Technicians who add or repair fibre links in server rooms need to put a twelve-fibre plug on a cable where it lies. Ready-made cords come in the wrong lengths, and polishing twelve fibres on site is slow and uncertain. We want a splice-on MPO plug. Its polished fibre end comes from the factory, and the technician joins it to the cable with the fusion-splicing kit already carried. Nothing may be polished or crimped on site.

This is the female version, for 62.5/125 multimode fibre in 3.0 mm round cable with aramid yarn. Its mate carries the two guide pins. Plugs stand close together in live racks, so each must come out by hand, straight back, and a tug on the cable must not unlatch it. The fibre face must stay clean until use.

It is a middle-priced product. The maker moulds small precision plastics, and its moulds have no unscrewing cores.

| Need | Target or limit |
|---|---|
| Volume | 100,000 a year |
| Adapter fit, IEC 61754-7 | nose 9.54 x 4.94 mm, tip 8.0 mm ahead of latch datum; key 3.0 mm wide |
| Standard coupling sleeve | 12.19 to 12.59 mm wide, at most 7.7 thick; bore 10.85 to 11.05; rests 0.2 to 0.8 ahead of datum |
| Sleeve travel and force | beyond 2.0 mm behind datum, also while plugging in; 2.9 to 6.9 N at datum |
| Fibre face, IEC 61754-5 | 6.4 x 2.45 mm; 12 fibres at 0.25; pin holes 0.699 to 0.701, at 4.6 |
| Face position and force | free 8.8 to 9.2 mm ahead of datum; 7.8 to 11.8 N at 8.3 |
| Room behind datum | 42 mm long, 11 mm thick |
| Mass | at most 6 g |
| Release by hand | under 30 N |
| Cable pull | 66 N straight; 33 N sideways, 44 N wanted |
| Working range | −40 to +75 °C |

**Design reasoning**

**What the adapter and the cable ask**

All positions run along the axis from the latch datum, positive towards the cable. The standards fix the front of the plug. My freedom lies inside it and behind it.

Four load cases matter:
- The mate pushes the fibre face back 0.7 mm, from 9.0 to 8.3 ahead of the datum, against 7.8 to 11.8 N.
- The user pulls the sleeve back, which must free the adapter's two hooks.
- The cable is pulled straight with 66 N. This force must bypass the glass.
- The cable is pulled sideways with 33 N. I take it to act 9 mm behind the boot's head, at x = 32.8.

**Where to put a 14 mm splice**

The stub and the cable's fibres are each stripped for 4 mm. A 14 mm protector covers those 8 mm and 3 mm of coating at each end. It is long and cannot bend, so its place decides the layout.

| Choice | Option | Sized at the limits | Result |
|---|---|---|---|
| Splice place | inside the ferrule's spring and the part behind it | boot ends at 37.3 mm | chosen |
| | behind the spring | protector starts at 9.0, not 2.5: 43.8 mm | over 42 mm |
| Splice protection | heat-shrink sleeve with steel strip | 3.4 x 1.6 mm, in a 3.8 mm spring bore | chosen |
| | two-piece clamp | the 3.0 mm ribbon leaves 0.4 mm a side in that bore for wall, joint and play | too thin to mould and latch |
| Cable anchor | screwed boot | 11.5π / 1.5 = 24 to 1 by hand, before friction | chosen |
| | snap-on boot | a straight push must force the clamp over a tight pack | loses |
| Frame | glass-filled PPS | about 0.55 cm³, 0.9 g | chosen |
| | glass-filled PBT | 157 MPa at 44 N sideways, against about 125 | too weak |
| | zinc casting | about 3.6 g, so the plug nears 6.7 g | over 6 g |
| Boot head | flats 9.5 mm apart | inside 11 mm | chosen |
| | round | 11.5 mm thick | too thick |

**A ferrule that floats and pushes back**

The ferrule's flange rests on a shoulder in the housing at x = −3. Behind it a pin keeper carries the main spring. The female plug has no pins, but the keeper still gives the spring a flat seat and closes the ferrule's rear pocket.

The spring has 6 active coils of 0.55 mm wire, 4.9 mm outside. Its rate is 70,000 x 0.55⁴ / (8 x 4.35³ x 6) = 1.62 N/mm. From 12.3 mm free it is fitted at 7.0 mm and gives 8.6 N. Mated, at 6.3 mm, it gives 9.7 N. The keeper meets the spring push after 1.3 mm, so 0.6 mm is spare in use.

**A latch that a tug cannot open**

The adapter's hooks drop behind ridges on the housing, and the sleeve slides forward over them. Cable pull goes into the housing, not the sleeve, so the hooks stay covered.

The sleeve rests 0.3 mm ahead of the datum and moves 2.5 mm, to 2.2 behind it. Its inner web then meets the housing's shoulder and draws the plug out. Two lugs in closed tracks stop it going forward.

Two small springs lie in side channels. Each has 19 active coils of 0.25 mm wire, 1.4 mm outside: 70,000 x 0.25⁴ / (8 x 1.15³ x 19) = 1.18 N/mm. With the sleeve's end at the datum each is compressed 1.6 mm, so the pair gives 3.8 N. At full stroke it gives 9.0 N.

**Taking cable pull past the glass**

The spring push closes the housing's rear and anchors the cable. Two arms snap their barbs into windows. With the main spring's force added, the bearing stress there is (66 + 9.7) / (2 x 2.7 x 0.42) = 33 MPa. The catch faces lean 12°, so pull draws the barbs deeper.

The arms bend 0.42 mm over about 5.2 mm. For an arm of even thickness the strain is 1.5 x 1.26 x 0.42 / 5.2² = 2.9%; the taper towards the tip lowers it. Glass-filled PBT breaks at 2 to 3%, which leaves too little in hand, so the push is unfilled PEI, which yields at about 7%.

Its block sits 6.4 mm deep in the housing with 0.1 mm play, and takes most of a side pull off the barbs. Behind it come a coarse thread and a nozzle. Yarn lies across the thread. The jacket's slit halves lie over yarn on the nozzle, and the boot's rigid core squeezes that 0.5 mm pack to 0.4 mm.

The jacket is slit for 15 mm, to x = 36.5. The splice is at 9.5, so 27 mm of fibre comes free for the splicer. The boot ends at 37.3, just past the slit. A splicer that needs more fibre needs a longer slit, which the boot would not cover. So the 27 mm must be tried in the splicers that technicians carry before release. If it is too short, the boot must grow, and the room behind the datum leaves 42 − 37.3 = 4.7 mm for that.

**Pieces for 100,000 a year**

Moulding suits this volume. The drafted bores are 0.5° a side.

| Piece | Material | Process and what it asks |
|---|---|---|
| Housing | PPS-GF40 | moulded; core from each end, side slides; bore widens rearward |
| Sleeve | PA6 V0 | moulded; two cores meet at web and lugs |
| Ferrule | PPS-GF40 | moulded round fine pins; short fibre holes |
| Ferrule boot | TPE | moulded, straight pull |
| Pin keeper | PBT-GF30 V0 | moulded, straight pull |
| Spring push | PEI | moulded in halves; shallow outside thread that draws |
| Boot core | PBT-GF30 V0 | moulded with a plain bore, then threaded on a lathe |
| Boot | TPE | moulded over its core |
| Dust cap | PP | moulded; one long core |
| Three springs | 301 stainless | coiled |

The inner thread is 0.5 mm deep in a 6.3 mm bore. Stripping it off a fixed core would stretch the part by 1.0 / 6.3 = 16%, which breaks glass-filled PBT. Without unscrewing cores it must be cut, and besides polishing this is the one machining step.

The fibre stub, the splice protector with its steel strip and the ferrule's slip-on cover are bought. The installer supplies the cable.

**From factory bench to rack**

1. Put ferrule boot and stub into the ferrule, bond, polish the face and slip the cover over it. Cleave the stub and add the keeper.
2. Lay the small springs in the housing's channels and snap the sleeve on from the front. Fit the cap.
3. On site, thread boot, spring push, main spring and protector onto the cable. The tightest bore, the boot's tail, is 3.1 mm over the 3.0 mm jacket.
4. Slit and fold back the jacket, splice, and shrink the protector.
5. Close the jacket, bring up spring and push, take the cover off the ferrule and click the capped housing on.
6. Spread yarn and jacket over thread and nozzle, screw on the boot and trim the yarn.

Left bare through the splicing, the polished face would not stay clean until use. So the slip-on cover guards the ferrule from step 1 until the housing goes on in step 5, and the cap is already on the housing by then. The cover's fit in the splicer's holder, and whether it stands the heat that shrinks the protector, have to be tested.

**Verdicts and weak spots**

| Target | Verdict |
|---|---|
| Volume | moulding suits it; lathe time for the core to be tested |
| Adapter fit | met: 9.54 x 4.94, tip at 8.0, key 3.0 mm |
| Coupling sleeve | met as moulded: 12.4 x 7.6, bore 10.95, rests 0.3 ahead; growth of damp PA6 to be tested |
| Sleeve travel | met: 2.2 mm behind datum; while plugging in, its rear just reaches the collar |
| Sleeve force | met: 3.8 N |
| Fibre face | outline and pitch met as drawn: 6.4 x 2.45 mm, 12 fibres at 0.25, pin holes at 4.6; pin-hole tolerance to be tested |
| Face position and force | met: 9.0 mm free, 9.7 N at 8.3 |
| Room | met: 37.3 mm long, 9.5 mm thick |
| Mass | met: about 4 g |
| Release | to be tested; springs take 9.0 N, the adapter's hooks add the rest |
| Straight pull, 66 N | to be tested, above all the grip on yarn and jacket |
| Side pull, 33 N | to be tested |
| Side pull, 44 N | to be tested; estimates are 157 MPa in the housing against at least 180, and 73 to 87 MPa in the push against about 105 |
| Working range | to be tested, with the side pulls repeated at +75 °C, where PPS and PEI are weaker than the room-temperature strengths given here |
| Middle price | not costed; resins, moulds, bought parts and lathe time have to be priced first |

The housing is the weak spot under side pull. At the front of the sleeve's tracks the moment is 33 x (32.8 − 5.5) = 901 N·mm. I estimate a peak near 118 MPa there, and 118 x 44 / 33 = 157 MPa at 44 N. Glass-filled PBT bears about 125 MPa in tension, so the housing is a dearer PPS-GF40 grade of at least 180 MPa. The roots of the spring push's arms see an estimated 55 to 65 MPa at 33 N, and 73 to 87 MPa at 44 N. PPSU yields at about 70 MPa, so the push is unfilled PEI, which yields at about 105 MPa. Both resins are more brittle than PBT and PPSU, so the first mouldings have to be tested sideways at 33 N and at 44 N.

Glass fibre makes the ferrule shrink unevenly, which puts its one-micron hole limits at risk. If the first ferrules miss them, the material must change to a PPS filled with fine silica. The 66 N pull is a proof load, not a lasting one. The cap keeps out dust, and nothing seals against water.

The model that follows is the finished plug, so it doesn't have the ferrule's cover. The cover's two tests hold up the plug's release.

design.py (build123d, millimetres) builds the pieces and their assembly, and ends with product, the parts list, where each made piece names the folder of its shop programs. Its other words: bodies: what moves as one, the first standing still; joins: how the copies of a body hold; joints: a tree, each at 0 in the pose drawn; after: joints that move first; holds_by: the pair that keeps a setting, or hand, or load; lifted: off the floor for this move; stops: copies that meet at the end of a range; springs: their two ends; cables: drawn only; order: each copy with the way it comes from, and how far; show: about six seconds of the product at work; stands: false if it is held, hung or bolted down; mounted: what a wall, door or bench holds; comes_out: pulls right out; in_place: wound, tied or threaded where it sits; yearly: how many are made in a year; spec: the ratings, loads, sizes and flows of such a product; lead: screwed in along its way; tools: tool points with their payload.

FILE: design.py
"""Splice-on MPO plug, female, 12 fibres. The axis is x, the cable leaves toward +x, and x = 0 is the standard's datum at the foot of the catch ridges."""
import math

from build123d import *

DRAFT = 0.5

# MT ferrule: face, guide holes and fibre row to IEC 61754-5
FACE_X, FERRULE_L, FERRULE_W, FERRULE_T = -9, 8, 6.4, 2.45
PIN_D, PIN_PITCH = 0.7, 4.6
FIBRES, FIBRE_PITCH, FIBRE_HOLE_D, FIBRE_HOLE_L = 12, 0.25, 0.127, 1
GROOVE_D, GROOVE_L, GROOVE_RAMP = 0.22, 1.2, 0.8  # a ramp and U-grooves under the window lead the fibres into their coned holes
FLANGE_L, FLANGE_W, FLANGE_T = 2, 7, 3
CHAMBER_W, CHAMBER_T = 3.3, 1  # epoxy chamber
GLUE_X, GLUE_L, GLUE_W = -6.1, 2.2, 3  # glue window
POCKET_L, POCKET_W, POCKET_T = 2.5, 3.42, 1.6  # ferrule boot and its seat
FERRULE_STROKE, MATED = 1.3, 0.7  # how far the ferrule can retreat, and does in use
FERRULE_END = FACE_X + FERRULE_L
FLANGE_X = FERRULE_END - FLANGE_L
CHAMBER_X = GLUE_X - GLUE_L / 2

# Fibre stub, pin keeper and heat sleeve
GLASS_D, BARE_L = 0.125, 4  # the stub is stripped at both ends
RIBBON_W, RIBBON_T = FIBRES * FIBRE_PITCH, 0.32
KEEPER_L, KEEPER_HOLE_W, KEEPER_HOLE_T = 2.4, 3.3, 1.2
SEAT_D, SEAT_L, SPIGOT_D, SPIGOT_L = 4.8, 0.6, 3.7, 0.5  # they seat and centre the main spring
PEG_D, PEG_L = 0.55, 0.8
HEAT_L, HEAT_W, HEAT_T = 14, 3.4, 1.6  # as shrunk; as supplied it slides over the cable's jacket
BACKING_W, BACKING_T, BACKING_Z = 2.4, 0.4, -0.42  # the steel strip in it that keeps the splice straight
KEEPER_END = FERRULE_END + KEEPER_L
SEAT_END = KEEPER_END + SEAT_L
HEAT_X = SEAT_END + SPIGOT_L
SPLICE_X = HEAT_X + HEAT_L / 2

# Inner housing: nose, key, catch ridges and recesses to IEC 61754-7
NOSE_X, NOSE_D, NOSE_T, NOSE_LEAD = -8, 9.54, 4.94, 0.4
KEY_W, OVER_KEY = 3, 5.64
NECK_D, HOOK_W, RIDGE_L, RECESS_L = 8.44, 2.9, 0.55, 1.5  # for the adapter's hooks
MOUTH_W, MOUTH_T = 6.7, 2.7
BODY_X, RAMP_L = 0.5, 1
BLOCK_D, BODY_T, HOUSING_END = 10.9, 5.7, 15.9
NOTCH_X, NOTCH_W, NOTCH_R = 12.7, 4.1, 1.2  # the notch runs out in a round bay at the sleeve's end
TRACK_W, TRACK_R = 3.2, 0.5  # for the sleeve's lugs
BRIDGE_W, BRIDGE_FOOT_W, BRIDGE_END = 4.4, 6.4, 13  # between track and notch the wall is thickened against a side pull
BORE_W, BORE_T, BORE_R, BORE_D = 7.75, 3.55, 0.45, 5.3  # sizes at the rear mouth
SPRING_BORE_D, SPRING_BORE_X = 5.1, 1.2
FLOAT, FLOAT_R = 0.3, 0.2  # room round the ferrule's flange
WINDOW_X, CATCH_X = 2.5, 3.85  # for the spring push's barbs, ahead of the sleeve springs
KEY_Z = OVER_KEY - NOSE_T / 2

# Coupling sleeve: outside, bore, keyway and rest position to IEC 61754-7
SLEEVE_X, SLEEVE_L, SLEEVE_D, SLEEVE_T, SLEEVE_EDGE = -0.3, 13.2, 12.4, 7.6, 0.2
HOOK_BORE_D, HOOK_BORE_L, HOOK_LEAD, KEYWAY_Z = 10.95, 2.5, 0.3, 3.25
SLEEVE_STROKE, SLIDE_PLAY, WEB_L, REAR_BORE_D = 2.5, 0.2, 1.9, 11.15
LUG_X, LUG_L, LUG_W, LUG_LAND, LUG_CATCH = 5.5, 1.2, 2, 0.25, 0.35
GRIPS, GRIP_X, GRIP_PITCH, GRIP_L = 3, 2.8, 3, 1.6
GRIP_Y, GRIP_DEPTH, GRIP_CORNER, GRIP_SLOPE = 3.6, 0.4, 4.9, 59
PANEL_X, PANEL_Y, PANEL_L, PANEL_W = 1.7, 2.1, 8.9, 2.3
PULL_X, PULL_Y, PULL_L, PULL_W, PULL_TIP = 1.3, -1.9, 7.6, 2.7, 1.1
MARK_DEPTH = 0.1
SLEEVE_END = SLEEVE_X + SLEEVE_L
WEB_X = SLEEVE_X + HOOK_BORE_L
WEB_END = WEB_X + WEB_L
BLOCK_X = WEB_END + SLEEVE_STROKE  # the housing's shoulder, which stops the web
BRIDGE_X = LUG_X + SLEEVE_STROKE + SLIDE_PLAY

# Springs: stainless, with a shear modulus of 70 GPa
MAIN_D, MAIN_WIRE, MAIN_COILS = 4.9, 0.55, 6
MAIN_FREE, MAIN_L = 12.3, 7  # 9.7 N when mated
SMALL_D, SMALL_WIRE, SMALL_COILS = 1.4, 0.25, 19
SMALL_FREE, SMALL_L = 10, 8.7  # the pair gives 3.8 N with the sleeve's end at the datum
SMALL_Y, CHANNEL_W = 5, 1.5

# Spring push
PAD_X, PAD_T, PAD_R = 13.3, 5.5, 0.5
COLLAR_X, COLLAR_L, COLLAR_D = 15.4, 0.5, 7.4
PUSH_PLAY = 0.1  # its long, close seat in the housing takes a side pull off the barbs
CLICK = 0.2  # it goes in so much further than it sits, for the barbs to spring out
ARM_NECK_X, ARM_FLEX = 4.9, (0.55, 0.3, 0.05)  # room for the arms to bend in past the spring, at tip, neck and root
ARM_GAP = 4.8  # between the arms' edges
BARB_H, BARB_LAND, BARB_RAKE = 0.47, 0.3, 12  # raked, so that a pull on the cable draws the barbs in deeper
TUNNEL_W, TUNNEL_T, TUNNEL_L = 4.5, 2.6, 9.5  # the heat sleeve floats in it
FUNNEL_D, FUNNEL_L, PASSAGE_D = 4, 0.4, 3.15  # the whole bore passes over the cable's jacket
THREAD_D, THREAD_PITCH, THREAD_DEPTH, THREAD_CREST = 7, 1.5, 0.5, 0.3
THREAD_X, THREAD_TURNS, THREAD_END = 15.3, 4, 20.8  # a crest crosses +y at THREAD_X
NOZZLE_D, CONE_X, CONE_TIP_D, PUSH_END = 5.2, 23.2, 4.3, 24.2  # jacket and yarn are clamped on this nozzle and its cone
LAND_H, LAND_ARC = 0.25, 80  # two lands stand between the jacket's halves, so that it can't turn
ARM_X = KEEPER_END + FERRULE_STROKE  # the arms' tips stop the keeper
PUSH_X = SEAT_END + MAIN_L
TUNNEL_END = PUSH_X + TUNNEL_L
STUD_X = COLLAR_X + COLLAR_L

# Boot
BOOT_X, HEAD_L, HEAD_D, HEAD_END_D, HEAD_T = 16.1, 7.7, 11.5, 11.2, 9.5
TAIL_L, TAIL_D, TIP_D, TIP_BORE = 13.5, 8.6, 4.7, 3.1
SHOULDER_L, LIP_R, HEAD_R, ROOT_R, TIP_R = 0.6, 0.3, 0.8, 0.5, 0.6
TOP_SLOTS = [(25.6, 0.5, 2.5), (27.7, 0.8, 1.2), (32.1, 0.8, 0.7), (35.7, 0.7, 0.7)]  # place, width, height of the floor
SIDE_SLOT_XS, SIDE_SLOT_W, SPINE_W = (30.1, 33.8), 0.8, 1.6
ARROW_X, ARROW_L, ARROW_W = 16.9, 2.9, 2.2
ARROW_TIP, ARROW_HEAD_L, ARROW_HEAD_W = 0.9, 1.7, 5
LABEL_X, LABEL_L, LABEL_W, BOOT_MARK_DEPTH = 21, 1.7, 5.6, 0.15
HEAD_END = BOOT_X + HEAD_L
BOOT_END = HEAD_END + TAIL_L

# Boot core and cable
CORE_L, CORE_D, CORE_T, CORE_EDGE = 7, 9.4, 8.3, 0.3
CORE_NECK_D, CORE_NECK_L, CORE_NOSE_D = 8.8, 1.2, 7.4
CLAMP_X, CLAMP_LEAD, CLAMP_GAP = 21.8, 0.4, 0.4  # with the boot's flats in line, 0.5 of jacket and yarn is squeezed to this gap
YARN_GAP, YARN_T, YARN_PRESSED = 0.15, 0.18, 0.1  # room between the threads; a strand's thickness, loose and on the nozzle
YARN_FAN, YARN_ANGLES = 26, (76, 104, 256, 284)  # a strand's width and the strands' places, in degrees
CABLE_D, CABLE_END = 3, 42
JACKET_X, JACKET_BORE, FLARE_END, FLARE_BORE = 21.5, 2.2, 27.2, 3.3
SLIT_L, SLIT_W, SLIT_OPEN = 15, 0.04, 4.2  # the jacket's end is slit in two, and its halves are spread on the nozzle
BUNDLE_X = 29  # here the ribbon has gathered into a bundle, with bends over 30 mm in radius
CORE_END = BOOT_X + CORE_L
NUT_D = THREAD_D + 2 * YARN_GAP
NUT_BORE = NUT_D - 2 * THREAD_DEPTH
TAKE_UP = (BOOT_X - STUD_X) / THREAD_PITCH * 360  # degrees that the boot can be tightened further before it meets the collar

# Dust cap
CAP_X, CAP_SHOULDER_X, CAP_TIP_W, CAP_SHOULDER_W, CAP_W = -14.1, -10.2, 3.2, 11.5, 11.8
CAP_T, CAP_R, CAP_WALL, CAP_ROOM_T = 7.8, 0.9, 0.9, 5.5
CAP_KEYWAY_X, CAP_KEYWAY_W = -10.4, 3.2
CAP_RIB_XS, CAP_RIB_L, CAP_RIB_W, CAP_RIB_H = (-8, -5), 1.5, 7, 0.25
FRICTION_Y, FRICTION_D = 3.1, 0.6
FRICTION_GRIP = 0.2  # interference across the nose
CAP_SEAT_Y, CAP_SEAT_T = 3.5, 2

AXIS_Z = HEAD_T / 2
FLANK = math.tan(math.radians(30))
RAKE = math.tan(math.radians(BARB_RAKE))
ARM_Y = (BORE_W - PUSH_PLAY) / 2 - (HOUSING_END - CATCH_X) * math.tan(math.radians(DRAFT))  # an arm's outside, at its barb
NUT_ROOT = THREAD_CREST + 2 * YARN_GAP * FLANK
OVERCUT = 0.1


def across(x, way=1, z=0):
    """The plane square to the axis at x, facing the cable (1) or the nose (-1)."""
    return Plane((x, 0, z), x_dir=(0, 1, 0), z_dir=(way, 0, 0))


def spread(length):
    """How much wider a drafted bore is at its mouth."""
    return 2 * length * math.tan(math.radians(DRAFT))


def flatted(plane, d, t):
    """The MPO section: a circle with two flats."""
    with BuildSketch(plane) as section:
        Circle(d / 2)
        Rectangle(2 * d, t, mode=Mode.INTERSECT)
    return section.sketch


def disc(plane, d):
    with BuildSketch(plane) as section:
        Circle(d / 2)
    return section.sketch


def oblong(plane, w, t, r=0):
    with BuildSketch(plane) as section:
        RectangleRounded(w, t, r) if r else Rectangle(w, t)
    return section.sketch


def oval(plane, w, t):
    with BuildSketch(plane) as section:
        SlotOverall(w, t)
    return section.sketch


def outline(plane, points):
    with BuildSketch(plane) as section:
        with BuildLine():
            Polyline(*points, close=True)
        make_face()
    return section.sketch


def thread_turns(start, turns, r_root, w_root, r_mouth):
    """Turns of a right-hand 60 degree groove, one solid each; the first begins on +y at x = start."""
    w_mouth = w_root + 2 * abs(r_mouth - r_root) * FLANK
    groove = outline(Plane.XZ, [(r_root, -w_root / 2), (r_mouth, -w_mouth / 2), (r_mouth, w_mouth / 2), (r_root, w_root / 2)])
    turn = Solid.sweep(groove.face(), Edge.make_helix(THREAD_PITCH, THREAD_PITCH, r_root), is_frenet=True)
    return [turn.moved(across(start + k * THREAD_PITCH).location) for k in range(turns)]


def nozzle(x, above=0):
    """From x to its tip, the points (x, radius) that lie so far above the spring push's nozzle."""
    return [(x, NOZZLE_D / 2 + above), (CONE_X, NOZZLE_D / 2 + above), (PUSH_END, CONE_TIP_D / 2 + above)]


def ferrule_holes(plane):
    with BuildSketch(plane) as holes:
        with GridLocations(PIN_PITCH, 0, 2, 1):
            Circle(PIN_D / 2)
        with GridLocations(FIBRE_PITCH, 0, FIBRES, 1):
            Circle(FIBRE_HOLE_D / 2)
    return holes.sketch


def ferrule_chamber():
    """The room for the epoxy, over a shelf whose grooves run on as cones into the fibre holes."""
    ramp_x, cone_x = CHAMBER_X + GROOVE_L, FACE_X + FIBRE_HOLE_L
    shelf = [(CHAMBER_X, 0), (ramp_x, 0), (ramp_x + GROOVE_RAMP, -CHAMBER_T / 2), (CHAMBER_X, -CHAMBER_T / 2)]
    entry = [(cone_x, 0), (cone_x, FIBRE_HOLE_D / 2), (CHAMBER_X, GROOVE_D / 2), (ramp_x + GROOVE_RAMP, GROOVE_D / 2), (ramp_x + GROOVE_RAMP, 0)]
    with BuildPart() as groove:
        revolve(outline(Plane.XZ, entry), Axis.X)
    with BuildPart() as chamber:
        extrude(oblong(across(FERRULE_END, -1), CHAMBER_W, CHAMBER_T), FERRULE_END - CHAMBER_X, taper=DRAFT)
        extrude(outline(Plane.XZ, shelf), CHAMBER_W / 2, both=True, mode=Mode.SUBTRACT)
        with GridLocations(0, FIBRE_PITCH, 1, FIBRES):
            add(groove.part)
    return chamber.part


def make_ferrule():
    rear = across(FERRULE_END, -1)
    with BuildPart() as ferrule:
        extrude(oblong(rear, FERRULE_W, FERRULE_T), FERRULE_L)
        extrude(oblong(rear, FLANGE_W, FLANGE_T), FLANGE_L)
        extrude(oblong(rear, POCKET_W, POCKET_T), POCKET_L, mode=Mode.SUBTRACT)
        add(ferrule_chamber(), mode=Mode.SUBTRACT)
        extrude(ferrule_holes(rear), FERRULE_L, mode=Mode.SUBTRACT)
        with Locations((GLUE_X, 0, FERRULE_T / 2)):
            Box(GLUE_L, GLUE_W, FERRULE_T - CHAMBER_T / 2, mode=Mode.SUBTRACT)
    return ferrule.part


def make_fibre_stub():
    with BuildPart() as stub:
        with BuildSketch(across(FACE_X)):
            with GridLocations(FIBRE_PITCH, 0, FIBRES, 1):
                Circle(GLASS_D / 2)
        extrude(amount=SPLICE_X - FACE_X)
        extrude(oblong(across(FACE_X + BARE_L), RIBBON_W, RIBBON_T), SPLICE_X - FACE_X - 2 * BARE_L)
    return stub.part


def make_ferrule_boot():
    with BuildPart() as guide:
        with BuildSketch(across(FERRULE_END, -1)):
            Rectangle(POCKET_W, POCKET_T)
            Rectangle(RIBBON_W, RIBBON_T, mode=Mode.SUBTRACT)
        extrude(amount=POCKET_L)
    return guide.part


def make_pin_keeper():
    with BuildPart() as keeper:
        extrude(oblong(across(KEEPER_END, -1), FLANGE_W, FLANGE_T), KEEPER_L, taper=DRAFT)
        extrude(disc(across(KEEPER_END), SEAT_D), SEAT_L)
        with BuildSketch(across(SEAT_END)):  # the spigot stands above and below the ribbon
            Circle(SPIGOT_D / 2)
            Rectangle(SPIGOT_D, KEEPER_HOLE_T, mode=Mode.SUBTRACT)
        extrude(amount=SPIGOT_L)
        extrude(oblong(across(SEAT_END, -1), KEEPER_HOLE_W, KEEPER_HOLE_T), SEAT_END - FERRULE_END, taper=DRAFT, mode=Mode.SUBTRACT)
        with BuildSketch(across(FERRULE_END, -1)):  # short pegs where a male plug has its pins
            with GridLocations(PIN_PITCH, 0, 2, 1):
                Circle(PEG_D / 2)
        extrude(amount=PEG_L)
    return keeper.part


def make_splice_backing():
    with BuildPart() as backing:
        extrude(oval(across(HEAT_X, z=BACKING_Z), BACKING_W, BACKING_T), HEAT_L)
    return backing.part


def make_heat_sleeve():
    with BuildPart() as sleeve:
        extrude(oval(across(HEAT_X), HEAT_W, HEAT_T), HEAT_L)
        extrude(oblong(across(HEAT_X), RIBBON_W, RIBBON_T), HEAT_L, mode=Mode.SUBTRACT)
        add(make_splice_backing(), mode=Mode.SUBTRACT)
    return sleeve.part


def housing_bore():
    """The room behind the ferrule's shoulder: for flange and keeper, spring push, main spring and collar."""
    rear = across(HOUSING_END, -1)
    with BuildPart() as bore:
        extrude(oblong(across(WINDOW_X, -1), FLANGE_W + FLOAT, FLANGE_T + FLOAT, FLOAT_R), WINDOW_X - FLANGE_X, taper=DRAFT)
        extrude(oblong(rear, BORE_W, BORE_T, BORE_R), HOUSING_END - WINDOW_X, taper=DRAFT)
        extrude(disc(rear, BORE_D), HOUSING_END - LUG_X, taper=DRAFT)
        extrude(disc(across(LUG_X, -1), SPRING_BORE_D), LUG_X - SPRING_BORE_X, taper=DRAFT)
        extrude(disc(rear, COLLAR_D + SLIDE_PLAY), HOUSING_END - COLLAR_X + CLICK)
    return bore.part


def bridges(x, top, play=0):
    """The section over the housing's two bridges, whose flanks slope down to its flats."""
    flank = [((BRIDGE_FOOT_W + play) / 2, top - KEY_Z + BODY_T / 2), ((BRIDGE_W + play) / 2, top)]
    upper = [*flank, *[(-y, z) for y, z in reversed(flank)]]
    return outline(across(x), [*upper, *[(-y, -z) for y, z in upper]])


def make_housing():
    neck, rise, flat, nose_l = NECK_D / 2, NOSE_D - NECK_D, NOSE_T / 2, FLANGE_X - NOSE_X
    track_l = LUG_L + SLEEVE_STROKE + SLIDE_PLAY
    with BuildPart() as hook_ways:  # a groove before each catch ridge and a recess behind it, with 45 degree ramps
        revolve(outline(Plane.XY, [(NOSE_X, neck), (-RIDGE_L - rise, neck), (-RIDGE_L, neck + rise), (NOSE_X, neck + rise)]), Axis.X)
        revolve(outline(Plane.XY, [(0, neck), (RECESS_L, neck), (RECESS_L + rise, neck + rise), (-rise, neck + rise)]), Axis.X)
        extrude(oblong(across(NOSE_X), 2 * NOSE_D, HOOK_W), BLOCK_X - NOSE_X, mode=Mode.INTERSECT)
    with BuildPart() as housing:
        extrude(flatted(across(NOSE_X), NOSE_D, NOSE_T), BODY_X - NOSE_X)
        chamfer(housing.edges().group_by(Axis.X)[0], NOSE_LEAD)
        extrude(flatted(across(BODY_X), NOSE_D, BODY_T), BLOCK_X - BODY_X)
        extrude(flatted(across(BLOCK_X), BLOCK_D, BODY_T), HOUSING_END - BLOCK_X)
        for x, side in ((NOSE_X + NOSE_LEAD, 1), (0, -1)):  # the key, and a rib below; the sleeve's lugs climb them
            rib = [(x, 0), (x, side * flat), (x + RAMP_L, side * KEY_Z), (NOTCH_X, side * KEY_Z), (NOTCH_X, 0)]
            extrude(outline(Plane.XZ, rib), KEY_W / 2, both=True)
        extrude(bridges(BRIDGE_X, KEY_Z), BRIDGE_END - BRIDGE_X)
        add(hook_ways.part, mode=Mode.SUBTRACT)
        add(housing_bore(), mode=Mode.SUBTRACT)
        extrude(oblong(across(NOSE_X), MOUTH_W + spread(nose_l), MOUTH_T + spread(nose_l)), nose_l, taper=DRAFT, mode=Mode.SUBTRACT)
        with BuildSketch():  # tracks for the sleeve's lugs and notches for the spring push's pads; the bridge between them ties the tail together
            for x, w, r in ((LUG_X, TRACK_W, TRACK_R), (NOTCH_X, NOTCH_W, NOTCH_R)):
                with Locations((x + track_l / 2, 0)):
                    RectangleRounded(track_l, w, r)
        extrude(amount=KEY_Z, both=True, mode=Mode.SUBTRACT)
        window = [(WINDOW_X, 0), *[(CATCH_X + (y - ARM_Y) * RAKE, y) for y in (0, BLOCK_D / 2)], (WINDOW_X, BLOCK_D / 2)]
        for side in (1, -1):
            extrude(outline(Plane.XY, [(x, side * y) for x, y in window]), HOOK_W / 2, both=True, mode=Mode.SUBTRACT)
        with BuildSketch(across(WEB_END + SMALL_L, -1)):  # spring channels, long enough for the free springs to lie in
            with GridLocations(2 * SMALL_Y + CHANNEL_W, 0, 2, 1):
                SlotCenterToCenter(CHANNEL_W, CHANNEL_W)
        extrude(amount=SMALL_FREE, mode=Mode.SUBTRACT)
    return housing.part

def make_sleeve():
    flats, rear_l = BODY_T + SLIDE_PLAY, SLEEVE_END - WEB_END
    top, floor, tip, side_y = SLEEVE_T / 2, SLEEVE_T / 2 - GRIP_DEPTH, KEY_Z - LUG_CATCH, SLEEVE_D / 2
    lug = [(LUG_X, floor), (LUG_X, tip), (LUG_X + LUG_LAND, tip), (LUG_X + LUG_L, KEYWAY_Z), (LUG_X + LUG_L, floor)]
    run_out = floor - (side_y - GRIP_CORNER) * math.tan(math.radians(GRIP_SLOPE))
    grip = [(GRIP_Y, top), (GRIP_Y, floor), (GRIP_CORNER, floor), (side_y, run_out), (side_y, top)]
    with BuildPart() as sleeve:
        extrude(flatted(across(SLEEVE_X), SLEEVE_D, SLEEVE_T), SLEEVE_L)
        chamfer(sleeve.edges().filter_by(GeomType.CIRCLE), SLEEVE_EDGE)
        extrude(flatted(across(SLEEVE_X), HOOK_BORE_D, flats), HOOK_BORE_L, mode=Mode.SUBTRACT)
        extrude(flatted(across(SLEEVE_X), HOOK_BORE_D + 2 * HOOK_LEAD, flats + 2 * HOOK_LEAD), HOOK_LEAD, taper=45, mode=Mode.SUBTRACT)  # closes the adapter's hooks
        extrude(flatted(across(WEB_X), NOSE_D + SLIDE_PLAY, flats), WEB_L, mode=Mode.SUBTRACT)  # the web seats the springs
        extrude(flatted(across(SLEEVE_END, -1), REAR_BORE_D, flats + spread(rear_l)), rear_l, taper=DRAFT, mode=Mode.SUBTRACT)
        with BuildSketch(across(WEB_END)):  # grooves that keep the springs on their seats
            with GridLocations(2 * SMALL_Y, 0, 2, 1):
                Circle(CHANNEL_W / 2)
        extrude(amount=rear_l, taper=-DRAFT, mode=Mode.SUBTRACT)
        extrude(oblong(across(LUG_X, -1), KEY_W + SLIDE_PLAY, 2 * KEYWAY_Z), LUG_X - SLEEVE_X, taper=-DRAFT, mode=Mode.SUBTRACT)
        extrude(bridges(LUG_X, KEYWAY_Z, SLIDE_PLAY), SLEEVE_END - LUG_X, taper=-DRAFT, mode=Mode.SUBTRACT)  # the keyways widen to pass over the bridges
        for up in (1, -1):
            extrude(outline(Plane.XZ, [(x, up * z) for x, z in lug]), LUG_W / 2, both=True)
            for side in (1, -1):
                for k in range(GRIPS):
                    extrude(outline(across(GRIP_X + k * GRIP_PITCH), [(side * y, up * z) for y, z in grip]), GRIP_L, dir=(1, 0, 0), mode=Mode.SUBTRACT)
        with BuildSketch(Plane.XY.offset(top)):  # name panel and pull arrow
            with Locations((PANEL_X + PANEL_L / 2, PANEL_Y)):
                Rectangle(PANEL_L, PANEL_W)
            with Locations((PULL_X, PULL_Y)):
                Polygon((0, -PULL_W / 2), (PULL_L - PULL_TIP, -PULL_W / 2), (PULL_L, 0), (PULL_L - PULL_TIP, PULL_W / 2), (0, PULL_W / 2), align=None)
        extrude(amount=-MARK_DEPTH, mode=Mode.SUBTRACT)
    return sleeve.part


def coil(d, wire, length):
    """The room that a coil spring takes as fitted."""
    with BuildPart() as spring:
        with BuildSketch():
            Circle(d / 2)
            Circle(d / 2 - wire, mode=Mode.SUBTRACT)
        extrude(amount=length)
    return spring.part


def make_main_spring():
    return coil(MAIN_D, MAIN_WIRE, MAIN_L)


def make_sleeve_spring():
    return coil(SMALL_D, SMALL_WIRE, SMALL_L)


def push_cradle():
    """The hollow between the arms: it holds the main spring, and widens so that the arms can bend in past it."""
    wall = [(x, MAIN_D / 2 + flex) for x, flex in zip((ARM_X, ARM_NECK_X, PUSH_X), ARM_FLEX)]
    with BuildPart() as cradle:
        revolve(outline(Plane.XY, [(ARM_X, 0), *wall, (PUSH_X, 0)]), Axis.X)
        extrude(oblong(across(ARM_X), ARM_GAP, MAIN_D), PUSH_X - ARM_X)
    return cradle.part


def push_tunnel():
    """Behind the spring's seat: a funnel, a round bore for the jacket, and a wider oval in which the heat sleeve floats."""
    with BuildPart() as tunnel:
        extrude(disc(across(PUSH_X), PASSAGE_D), TUNNEL_L)
        extrude(oval(across(PUSH_X), TUNNEL_W, TUNNEL_T), TUNNEL_L, taper=DRAFT)
        extrude(disc(across(PUSH_X), FUNNEL_D), FUNNEL_L, taper=45)
    return tunnel.part


def make_spring_push():
    major, hook, play = THREAD_D / 2, CATCH_X + BARB_H * RAKE, PUSH_PLAY + spread(HOUSING_END - COLLAR_X)
    root_w = THREAD_PITCH - THREAD_CREST - 2 * THREAD_DEPTH * FLANK
    barb = [(CATCH_X, ARM_Y - BARB_H), (CATCH_X, ARM_Y), (hook, ARM_Y + BARB_H), (hook - BARB_LAND, ARM_Y + BARB_H), (ARM_X, ARM_Y - OVERCUT)]
    land = [*nozzle(THREAD_END - 2 * LAND_H, LAND_H), *reversed(nozzle(THREAD_END - 2 * LAND_H, -LAND_H))]
    front = across(COLLAR_X, -1)
    with BuildPart() as stud:
        extrude(disc(across(STUD_X), THREAD_D), THREAD_END - STUD_X)
        chamfer(stud.edges().sort_by(Axis.X)[-1], (THREAD_D - NOZZLE_D) / 2)
        for turn in thread_turns(THREAD_X - THREAD_PITCH / 2, THREAD_TURNS + 1, major - THREAD_DEPTH, root_w, major + OVERCUT):
            add(turn, mode=Mode.SUBTRACT)
        revolve(outline(Plane.XY, [(THREAD_END, 0), *nozzle(THREAD_END), (PUSH_END, 0)]), Axis.X)
        for angle in (0, 180):
            revolve(outline(Plane.XY.rotated((angle - LAND_ARC / 2, 0, 0)), land), Axis.X, LAND_ARC)
    with BuildPart() as push:
        extrude(oblong(front, BORE_W - play, BORE_T - play, BORE_R), COLLAR_X - ARM_X, taper=DRAFT)  # body and arms follow the housing's draft
        extrude(disc(front, BORE_D - play), COLLAR_X - PUSH_X, taper=DRAFT)
        add(push_cradle(), mode=Mode.SUBTRACT)
        with BuildSketch() as pads:
            with Locations((COLLAR_X, 0)):
                Rectangle(COLLAR_X - PAD_X, NOTCH_W - SLIDE_PLAY, align=(Align.MAX, Align.CENTER))
            fillet(pads.vertices().group_by(Axis.X)[0], PAD_R)
        extrude(amount=PAD_T / 2, both=True)
        extrude(flatted(across(COLLAR_X), COLLAR_D, PAD_T), COLLAR_L)
        extrude(disc(across(STUD_X, -1), COLLAR_D), COLLAR_L - CLICK)  # above the pads the collar stands back, so that the sleeve keeps its stroke while the boot is pushed
        add(stud.part)
        for side in (1, -1):
            extrude(outline(Plane.XY, [(x, side * y) for x, y in barb]), (HOOK_W - SLIDE_PLAY) / 2, both=True)
        add(push_tunnel(), mode=Mode.SUBTRACT)
        extrude(disc(across(TUNNEL_END), PASSAGE_D), PUSH_END - TUNNEL_END, taper=-DRAFT, mode=Mode.SUBTRACT)
    return push.part


def boot_core_outside():
    """Flats key the core against turning in the boot, and the step behind its neck against pulling out."""
    step = BOOT_X + CORE_NECK_L
    with BuildPart() as outside:
        extrude(flatted(across(BOOT_X), CORE_NECK_D, CORE_T), CORE_NECK_L)
        extrude(flatted(across(step), CORE_D, CORE_T), CORE_END - step, taper=DRAFT)
        chamfer(outside.edges().group_by(Axis.X)[-1], CORE_EDGE)
        extrude(disc(across(CORE_END), CORE_NOSE_D), PUSH_END - CORE_END, taper=5)
    return outside.part


def boot_core_blank():
    """The boot core as moulded, before its thread is cut; its bore and hollow cone are the clamp's outer jaw."""
    bore = [(BOOT_X, NUT_BORE / 2), (CLAMP_X - CLAMP_LEAD, NUT_BORE / 2), *nozzle(CLAMP_X, CLAMP_GAP)]
    with BuildPart() as blank:
        add(boot_core_outside())
        revolve(outline(Plane.XY, [(BOOT_X, 0), *bore, (PUSH_END, 0)]), Axis.X, mode=Mode.SUBTRACT)
    return blank.part


def make_boot_core():
    """Its thread is timed to its flats, so that the boot tightens in line with the plug."""
    with BuildPart() as core:
        add(boot_core_blank())
        for turn in thread_turns(THREAD_X, THREAD_TURNS, NUT_D / 2, NUT_ROOT, NUT_BORE / 2 - 2 * OVERCUT):  # cut, as the shop's moulds have no unscrewing core
            add(turn, mode=Mode.SUBTRACT)
    return core.part


def boot_bore():
    """It follows the jacket's flare, and keeps its slit shut."""
    with BuildPart() as bore:
        revolve(outline(Plane.XY, [(PUSH_END, 0), (PUSH_END, CONE_TIP_D / 2 + CLAMP_GAP), (FLARE_END, FLARE_BORE / 2), (BOOT_END, TIP_BORE / 2), (BOOT_END, 0)]), Axis.X)
    return bore.part


def make_boot():
    lip, shoulder, root, tip = (BOOT_X, HEAD_D / 2), (HEAD_END - SHOULDER_L, HEAD_END_D / 2), (HEAD_END, TAIL_D / 2), (BOOT_END, TIP_D / 2)
    wing = [(ARROW_TIP, ARROW_HEAD_W / 2), (ARROW_HEAD_L, ARROW_HEAD_W / 2), (ARROW_HEAD_L, ARROW_W / 2), (ARROW_L, ARROW_W / 2)]
    with BuildPart() as boot:
        with BuildSketch() as profile:
            Polygon((BOOT_X, 0), (BOOT_END, 0), tip, root, shoulder, lip, align=None)
            for corner, r in ((lip, LIP_R), (shoulder, HEAD_R), (root, ROOT_R), (tip, TIP_R)):
                fillet(profile.vertices().sort_by_distance(corner)[0], r)
        revolve(axis=Axis.X)
        extrude(oblong(across(BOOT_X), 2 * HEAD_D, HEAD_T), BOOT_END - BOOT_X, mode=Mode.INTERSECT)
        add([boot_core_outside(), boot_bore()], mode=Mode.SUBTRACT)
        with BuildSketch(Plane.XZ):  # slots in turn from above and below, and from the sides, let the tail bend
            for x, w, floor in TOP_SLOTS:
                with Locations((x, floor + TAIL_D / 2), (x, -floor - TAIL_D / 2)):
                    SlotOverall(TAIL_D, w, rotation=90)
        extrude(amount=TAIL_D, both=True, mode=Mode.SUBTRACT)
        with BuildSketch():
            with Locations(*[(x, side * (SPINE_W + TAIL_D) / 2) for x in SIDE_SLOT_XS for side in (1, -1)]):
                SlotOverall(TAIL_D, SIDE_SLOT_W, rotation=90)
        extrude(amount=TAIL_D, both=True, mode=Mode.SUBTRACT)
        with BuildSketch(Plane.XY.offset(HEAD_T / 2)):  # push arrow and label panel
            with Locations((ARROW_X, 0)):
                Polygon((0, 0), *[(x, -y) for x, y in wing], *reversed(wing), align=None)
            with Locations((LABEL_X + LABEL_L / 2, 0)):
                Rectangle(LABEL_L, LABEL_W)
        extrude(amount=-BOOT_MARK_DEPTH, mode=Mode.SUBTRACT)
    return boot.part


def make_cable():
    """The jacket. Its slit halves fold back for the splice, which frees 27 mm of fibre; then they are laid on the nozzle, and are drawn as squeezed there."""
    inside = [*nozzle(JACKET_X, YARN_PRESSED), (FLARE_END, JACKET_BORE / 2), (CABLE_END, JACKET_BORE / 2)]
    outside = [*nozzle(JACKET_X, CLAMP_GAP), (FLARE_END, CABLE_D / 2), (CABLE_END, CABLE_D / 2)]
    slit = list(zip((JACKET_X, CONE_X, FLARE_END, JACKET_X + SLIT_L), (SLIT_OPEN, SLIT_OPEN, SLIT_W, SLIT_W)))
    with BuildPart() as jacket:
        revolve(outline(Plane.XY, [*inside, *reversed(outside)]), Axis.X)
        extrude(outline(Plane.XZ, [*[(x, w / 2) for x, w in slit], *[(x, -w / 2) for x, w in reversed(slit)]]), NOZZLE_D, both=True, mode=Mode.SUBTRACT)
    return jacket.part


def make_yarn():
    """The cable's yarn lines the jacket, and parts into strands that pass under its halves on the nozzle, and wave through the thread."""
    crest, top = (THREAD_CREST + YARN_GAP * FLANK) / 2, (THREAD_D + YARN_GAP) / 2
    foot, low, lining = crest + THREAD_DEPTH * FLANK, top - THREAD_DEPTH, JACKET_BORE / 2 - 0.75 * YARN_T
    with BuildPart() as yarn:
        with BuildSketch(across(FLARE_END)):
            Circle(JACKET_BORE / 2)
            Circle(JACKET_BORE / 2 - YARN_T, mode=Mode.SUBTRACT)
        extrude(amount=CABLE_END - FLARE_END)
        for angle in YARN_ANGLES:
            crests = [THREAD_X + (k + angle / 360) * THREAD_PITCH for k in range(THREAD_TURNS)]
            wave = [(x + dx, r) for x in crests for dx, r in ((-foot, low), (-crest, top), (crest, top), (foot, low)) if BOOT_X < x + dx < THREAD_END and (x + crest < THREAD_END - THREAD_CREST or dx == -foot)]
            with BuildSketch(Plane.XY.rotated((angle - YARN_FAN / 2, 0, 0))):
                with BuildLine():
                    Polyline(*wave, *nozzle(THREAD_END + YARN_T, YARN_PRESSED / 2), (FLARE_END + YARN_T, lining))
                    offset(amount=YARN_T / 2, kind=Kind.INTERSECTION)
                make_face()
            revolve(axis=Axis.X, revolution_arc=YARN_FAN)
    return yarn.part


def cap_plan(wall):
    """The cap seen from above, less a wall."""
    slant = wall * math.tan(math.radians(22.5))
    half = [(CAP_X + wall, CAP_TIP_W / 2 - slant), (CAP_SHOULDER_X + slant, CAP_SHOULDER_W / 2 - wall), (SLEEVE_X, CAP_W / 2 - wall)]
    return outline(Plane.XY, [*[(x, -y) for x, y in half], *reversed(half)])


def make_dust_cap():
    length = SLEEVE_X - CAP_X
    with BuildPart() as room:
        extrude(oblong(across(SLEEVE_X, -1), CAP_W, CAP_ROOM_T), length, taper=DRAFT)
        extrude(cap_plan(CAP_WALL), CAP_T, both=True, mode=Mode.INTERSECT)
        extrude(oblong(across(CAP_KEYWAY_X, z=KEYWAY_Z / 2), CAP_KEYWAY_W, KEYWAY_Z), SLEEVE_X - CAP_KEYWAY_X, taper=-DRAFT)
        with BuildSketch(across(CAP_X)):  # friction ribs that grip the nose's flats
            with GridLocations(2 * FRICTION_Y, NOSE_T - FRICTION_GRIP + FRICTION_D, 2, 2):
                Circle(FRICTION_D / 2)
        extrude(amount=length, mode=Mode.SUBTRACT)
        with BuildSketch(across(CAP_X)):  # seats for the nose's tip keep the cap off the ferrule
            with GridLocations(CAP_W / 2 + CAP_SEAT_Y, 0, 2, 1):
                Rectangle(CAP_W / 2 - CAP_SEAT_Y, CAP_SEAT_T)
        extrude(amount=NOSE_X - CAP_X, mode=Mode.SUBTRACT)
    with BuildPart() as cap:
        extrude(cap_plan(0), CAP_T / 2, both=True)
        fillet(cap.edges().filter_by(Plane.XY).sort_by(Axis.X)[:-2], CAP_R)  # all round but for the mouth
        with Locations(*[(x, 0, 0) for x in CAP_RIB_XS]):
            Box(CAP_RIB_L, CAP_RIB_W, CAP_T + 2 * CAP_RIB_H)
        add(room.part, mode=Mode.SUBTRACT)
    return cap.part


def fibre(k, colour):
    """One of the cable's fibres: fused to the stub, flat through the heat sleeve, then loose in the jacket, into which it slides when the ferrule retreats."""
    flat = [(k - (FIBRES - 1) / 2) * FIBRE_PITCH, AXIS_Z]
    bundle = [(k // 2 - (FIBRES / 2 - 1) / 2) * FIBRE_PITCH, AXIS_Z + (k % 2 - 0.5) * FIBRE_PITCH]
    points = [[SPLICE_X, *flat], [HEAT_X + HEAT_L, *flat], [BUNDLE_X, *bundle], [CABLE_END - FERRULE_STROKE, *bundle]]
    return {"d": FIBRE_PITCH, "finish": f"{colour} plastic", "through": [["ferrule", point, [1, 0, 0]] for point in points]}


if __name__ == "__main__":
    axis = Location((0, 0, AXIS_Z))
    sleeve_spring = make_sleeve_spring()
    assembly = Compound(children=[
        axis * make_housing(),  # Housing-1
        axis * make_sleeve(),  # Sleeve-1
        *[Location((WEB_END, side * SMALL_Y, AXIS_Z), (0, 90, 0)) * sleeve_spring for side in (1, -1)],  # Sleeve spring
        axis * make_ferrule(),  # Ferrule-1
        axis * make_ferrule_boot(),  # Ferrule boot-1
        axis * make_fibre_stub(),  # Fibre stub-1
        axis * make_pin_keeper(),  # Pin keeper-1
        axis * make_heat_sleeve(),  # Heat sleeve-1
        axis * make_splice_backing(),  # Splice backing-1
        Location((SEAT_END, 0, AXIS_Z), (0, 90, 0)) * make_main_spring(),  # Main spring-1
        axis * make_spring_push(),  # Spring push-1
        axis * make_boot_core(),  # Boot core-1
        axis * make_boot(),  # Boot-1
        axis * make_cable(),  # Cable-1
        axis * make_yarn(),  # Yarn-1
        axis * make_dust_cap(),  # Dust cap-1
    ])

CABLE = "3 mm round optical cable, 12 fibres 62.5/125, aramid yarn"
PROTECTOR = "ribbon splice protection sleeve 14 mm, bore 3.3 as supplied, heat-shrink with hot-melt liner and steel backing"
FIBRE_COLOURS = "#1f5fd0 #f08020 #20a040 #7a4a25 #808890 #f4f4f4 #d02020 #181818 #f0d820 #8040b0 #f090b0 #30c8c8".split()  # TIA-598
CAP_OFF = 14
product = {
    "name": "Splice-on MPO fibre connector, female, 12 fibres",
    "yearly": 100000,
    "pieces": {
        "Housing": {"folder": "housing", "material": "PPS-GF40", "finish": "#29272a plastic"},  # a grade of at least 180 MPa in tension, for a side pull of 44 N
        "Sleeve": {"folder": "sleeve", "material": "PA6 V0", "finish": "#b9b688 plastic"},
        "Sleeve spring": {"folder": "sleeve_spring", "material": "stainless spring steel 301", "finish": "stainless steel"},
        "Ferrule": {"folder": "ferrule", "material": "PPS-GF40", "finish": "#38383a plastic"},
        "Ferrule boot": {"folder": "ferrule_boot", "material": "TPE", "finish": "black rubber"},
        "Fibre stub": {"bought": "12-fibre ribbon 62.5/125, stripped and cleaved", "material": "glass", "finish": "clear", "grams": 0.02},
        "Pin keeper": {"folder": "pin_keeper", "material": "PBT-GF30 V0", "finish": "#e6e0cc plastic"},
        "Heat sleeve": {"bought": PROTECTOR, "material": "polyolefin, EVA liner", "finish": "clear", "grams": 0.04},  # a size made to order, drawn as shrunk
        "Splice backing": {"bought": PROTECTOR, "material": "stainless steel 304", "finish": "stainless steel", "grams": 0.1},
        "Main spring": {"folder": "main_spring", "material": "stainless spring steel 301", "finish": "stainless steel"},
        "Spring push": {"folder": "spring_push", "material": "PEI", "finish": "#b9772b plastic"},
        "Boot core": {"folder": "boot_core", "material": "PBT-GF30 V0", "finish": "black plastic"},
        "Boot": {"folder": "boot", "material": "TPE", "finish": "#444446 plastic"},
        "Cable": {"bought": CABLE, "material": "PVC", "finish": "black plastic", "grams": 0.09},  # the jacket of the installer's cable, cut off short
        "Yarn": {"bought": CABLE, "material": "fabric", "finish": "#e3c93c plastic", "grams": 0.03},  # the same cable's loose aramid strands, drawn as one piece
        "Dust cap": {"folder": "dust_cap", "material": "PP", "finish": "clear"},
    },
    "bodies": {
        "plug": ["Housing-1"],
        "sleeve": ["Sleeve-1"],
        "ferrule": ["Ferrule-1", "Ferrule boot-1", "Fibre stub-1", "Pin keeper-1", "Heat sleeve-1", "Splice backing-1"],
        "boot": ["Boot core-1", "Boot-1"],
        "cap": ["Dust cap-1"],
    },
    "joins": [
        ["Spring push-1", "Housing-1", "snap"],
        ["Sleeve-1", "Housing-1", "snap"],
        ["Boot-1", "Boot core-1", "overmould"],
        ["Fibre stub-1", "Ferrule-1", "glue"],
        ["Heat sleeve-1", "Fibre stub-1", "glue"],  # shrunk on; its hot-melt liner bonds the stub and the cable's fibres
    ],

    "joints": [
        {"name": "cap", "type": "slide", "on": "plug", "moves": "cap", "at": [NOSE_X, 0, AXIS_Z], "axis": [-1, 0, 0], "range": [0, CAP_OFF],
         "comes_out": True, "holds_by": ["Dust cap-1", "Housing-1"]},
        {"name": "release", "type": "slide", "on": "plug", "moves": "sleeve", "at": [WEB_END, 0, AXIS_Z], "axis": [1, 0, 0], "range": [0, SLEEVE_STROKE]},
        {"name": "contact", "type": "slide", "on": "plug", "moves": "ferrule", "at": [FLANGE_X, 0, AXIS_Z], "axis": [1, 0, 0], "range": [0, FERRULE_STROKE],
         "after": {"cap": CAP_OFF}},
        {"name": "anchor", "type": "screw", "on": "plug", "moves": "boot", "at": [BOOT_X, 0, AXIS_Z], "axis": [1, 0, 0], "pitch": THREAD_PITCH, "range": [-TAKE_UP, THREAD_TURNS * 360],
         "comes_out": True, "lifted": True, "holds_by": ["Boot core-1", "Cable-1"]},  # unscrewed, the boot stays on the cable
    ],
    "stops": [
        {"joint": "release", "at": 0, "between": ["Sleeve-1", "Housing-1"]},
        {"joint": "release", "at": SLEEVE_STROKE, "between": ["Sleeve-1", "Housing-1"]},
        {"joint": "contact", "at": 0, "between": ["Ferrule-1", "Housing-1"]},
        {"joint": "contact", "at": FERRULE_STROKE, "between": ["Pin keeper-1", "Spring push-1"]},
        {"joint": "anchor", "at": -TAKE_UP, "between": ["Boot core-1", "Spring push-1"]},
        {"joint": "cap", "at": 0, "between": ["Dust cap-1", "Housing-1"]},
    ],
    "springs": [
        {"copy": "Main spring-1", "from": ["ferrule", [SEAT_END, 0, AXIS_Z]], "to": ["plug", [PUSH_X, 0, AXIS_Z]]},
        *[{"copy": f"Sleeve spring-{k}", "from": ["sleeve", [WEB_END, y, AXIS_Z]], "to": ["plug", [WEB_END + SMALL_L, y, AXIS_Z]]} for k, y in ((1, SMALL_Y), (2, -SMALL_Y))],
    ],
    "cables": [fibre(k, colour) for k, colour in enumerate(FIBRE_COLOURS)],
    "order": [  # boot, spring push, main spring and heat sleeve wait on the cable's whole jacket during the splice, and are slid up from there
        {"put": ["Ferrule-1"]},
        {"put": ["Ferrule boot-1"], "from": [1, 0, 0], "travel": 5},
        {"put": ["Fibre stub-1"], "from": [1, 0, 0], "travel": 12},
        {"put": ["Pin keeper-1"], "from": [1, 0, 0], "travel": 14},
        {"put": ["Heat sleeve-1", "Splice backing-1"], "from": [1, 0, 0], "travel": 10},
        {"put": ["Main spring-1"], "from": [1, 0, 0], "travel": 17},
        {"put": ["Spring push-1"], "from": [1, 0, 0], "travel": 16},
        {"group": "shell", "steps": [
            {"put": ["Housing-1"]},
            {"put": ["Sleeve spring-1"], "from": [0, 1, 0], "travel": 5},
            {"put": ["Sleeve spring-2"], "from": [0, -1, 0], "travel": 5},
            {"put": ["Sleeve-1"], "from": [-1, 0, 0], "travel": 23},
            {"put": ["Dust cap-1"], "from": [-1, 0, 0], "travel": CAP_OFF}]},
        {"put": ["@shell"], "from": [-1, 0, 0], "travel": 27},  # the ferrule's slip-on cover comes off just before
        {"put": ["Yarn-1"], "in_place": "threaded"},
        {"put": ["Cable-1"], "in_place": "opened"},  # the spring push has passed over the shut halves, which are now spread on its nozzle
        {"group": "boot", "steps": [{"put": ["Boot core-1"]}, {"put": ["Boot-1"], "from": [1, 0, 0], "travel": 8}]},
        {"put": ["@boot"], "path": [[THREAD_TURNS * THREAD_PITCH, 0, 0], [22, 0, 0]], "lead": THREAD_PITCH, "at": [BOOT_X, 0, AXIS_Z]},
    ],
    "show": [
        {"move": {"cap": CAP_OFF}, "seconds": 1.2},
        {"move": {"release": RECESS_L - SLEEVE_X, "contact": MATED}, "seconds": 1},
        {"move": {"release": 0}, "seconds": 0.5},
        {"move": {"release": SLEEVE_STROKE}, "seconds": 1},
        {"move": {"contact": 0}, "seconds": 0.6},
        {"move": {"release": 0}, "seconds": 0.5},
        {"move": {"cap": 0}, "seconds": 1.2},
    ],
    "stands": False,
    "mounted": ["Housing-1"],
    "spec": {
        "grams": 4,
        "mates": [["Sleeve-1", "MPO plug"], ["Ferrule-1", "MT ferrule"]],
        "swap": {"pull": [1, 0, 0], "grip": "Sleeve-1", "release": "release", "tools": False},
        "loads": [
            {"on": "Boot core-1", "newtons": 66, "way": [1, 0, 0], "at": [PUSH_END, 0, AXIS_Z]},
            {"on": "Boot core-1", "newtons": 33, "way": [0, 0, -1], "at": [HEAD_END + 9, 0, AXIS_Z]},
            {"joint": "release", "newtons": 30},
        ],
    },
}
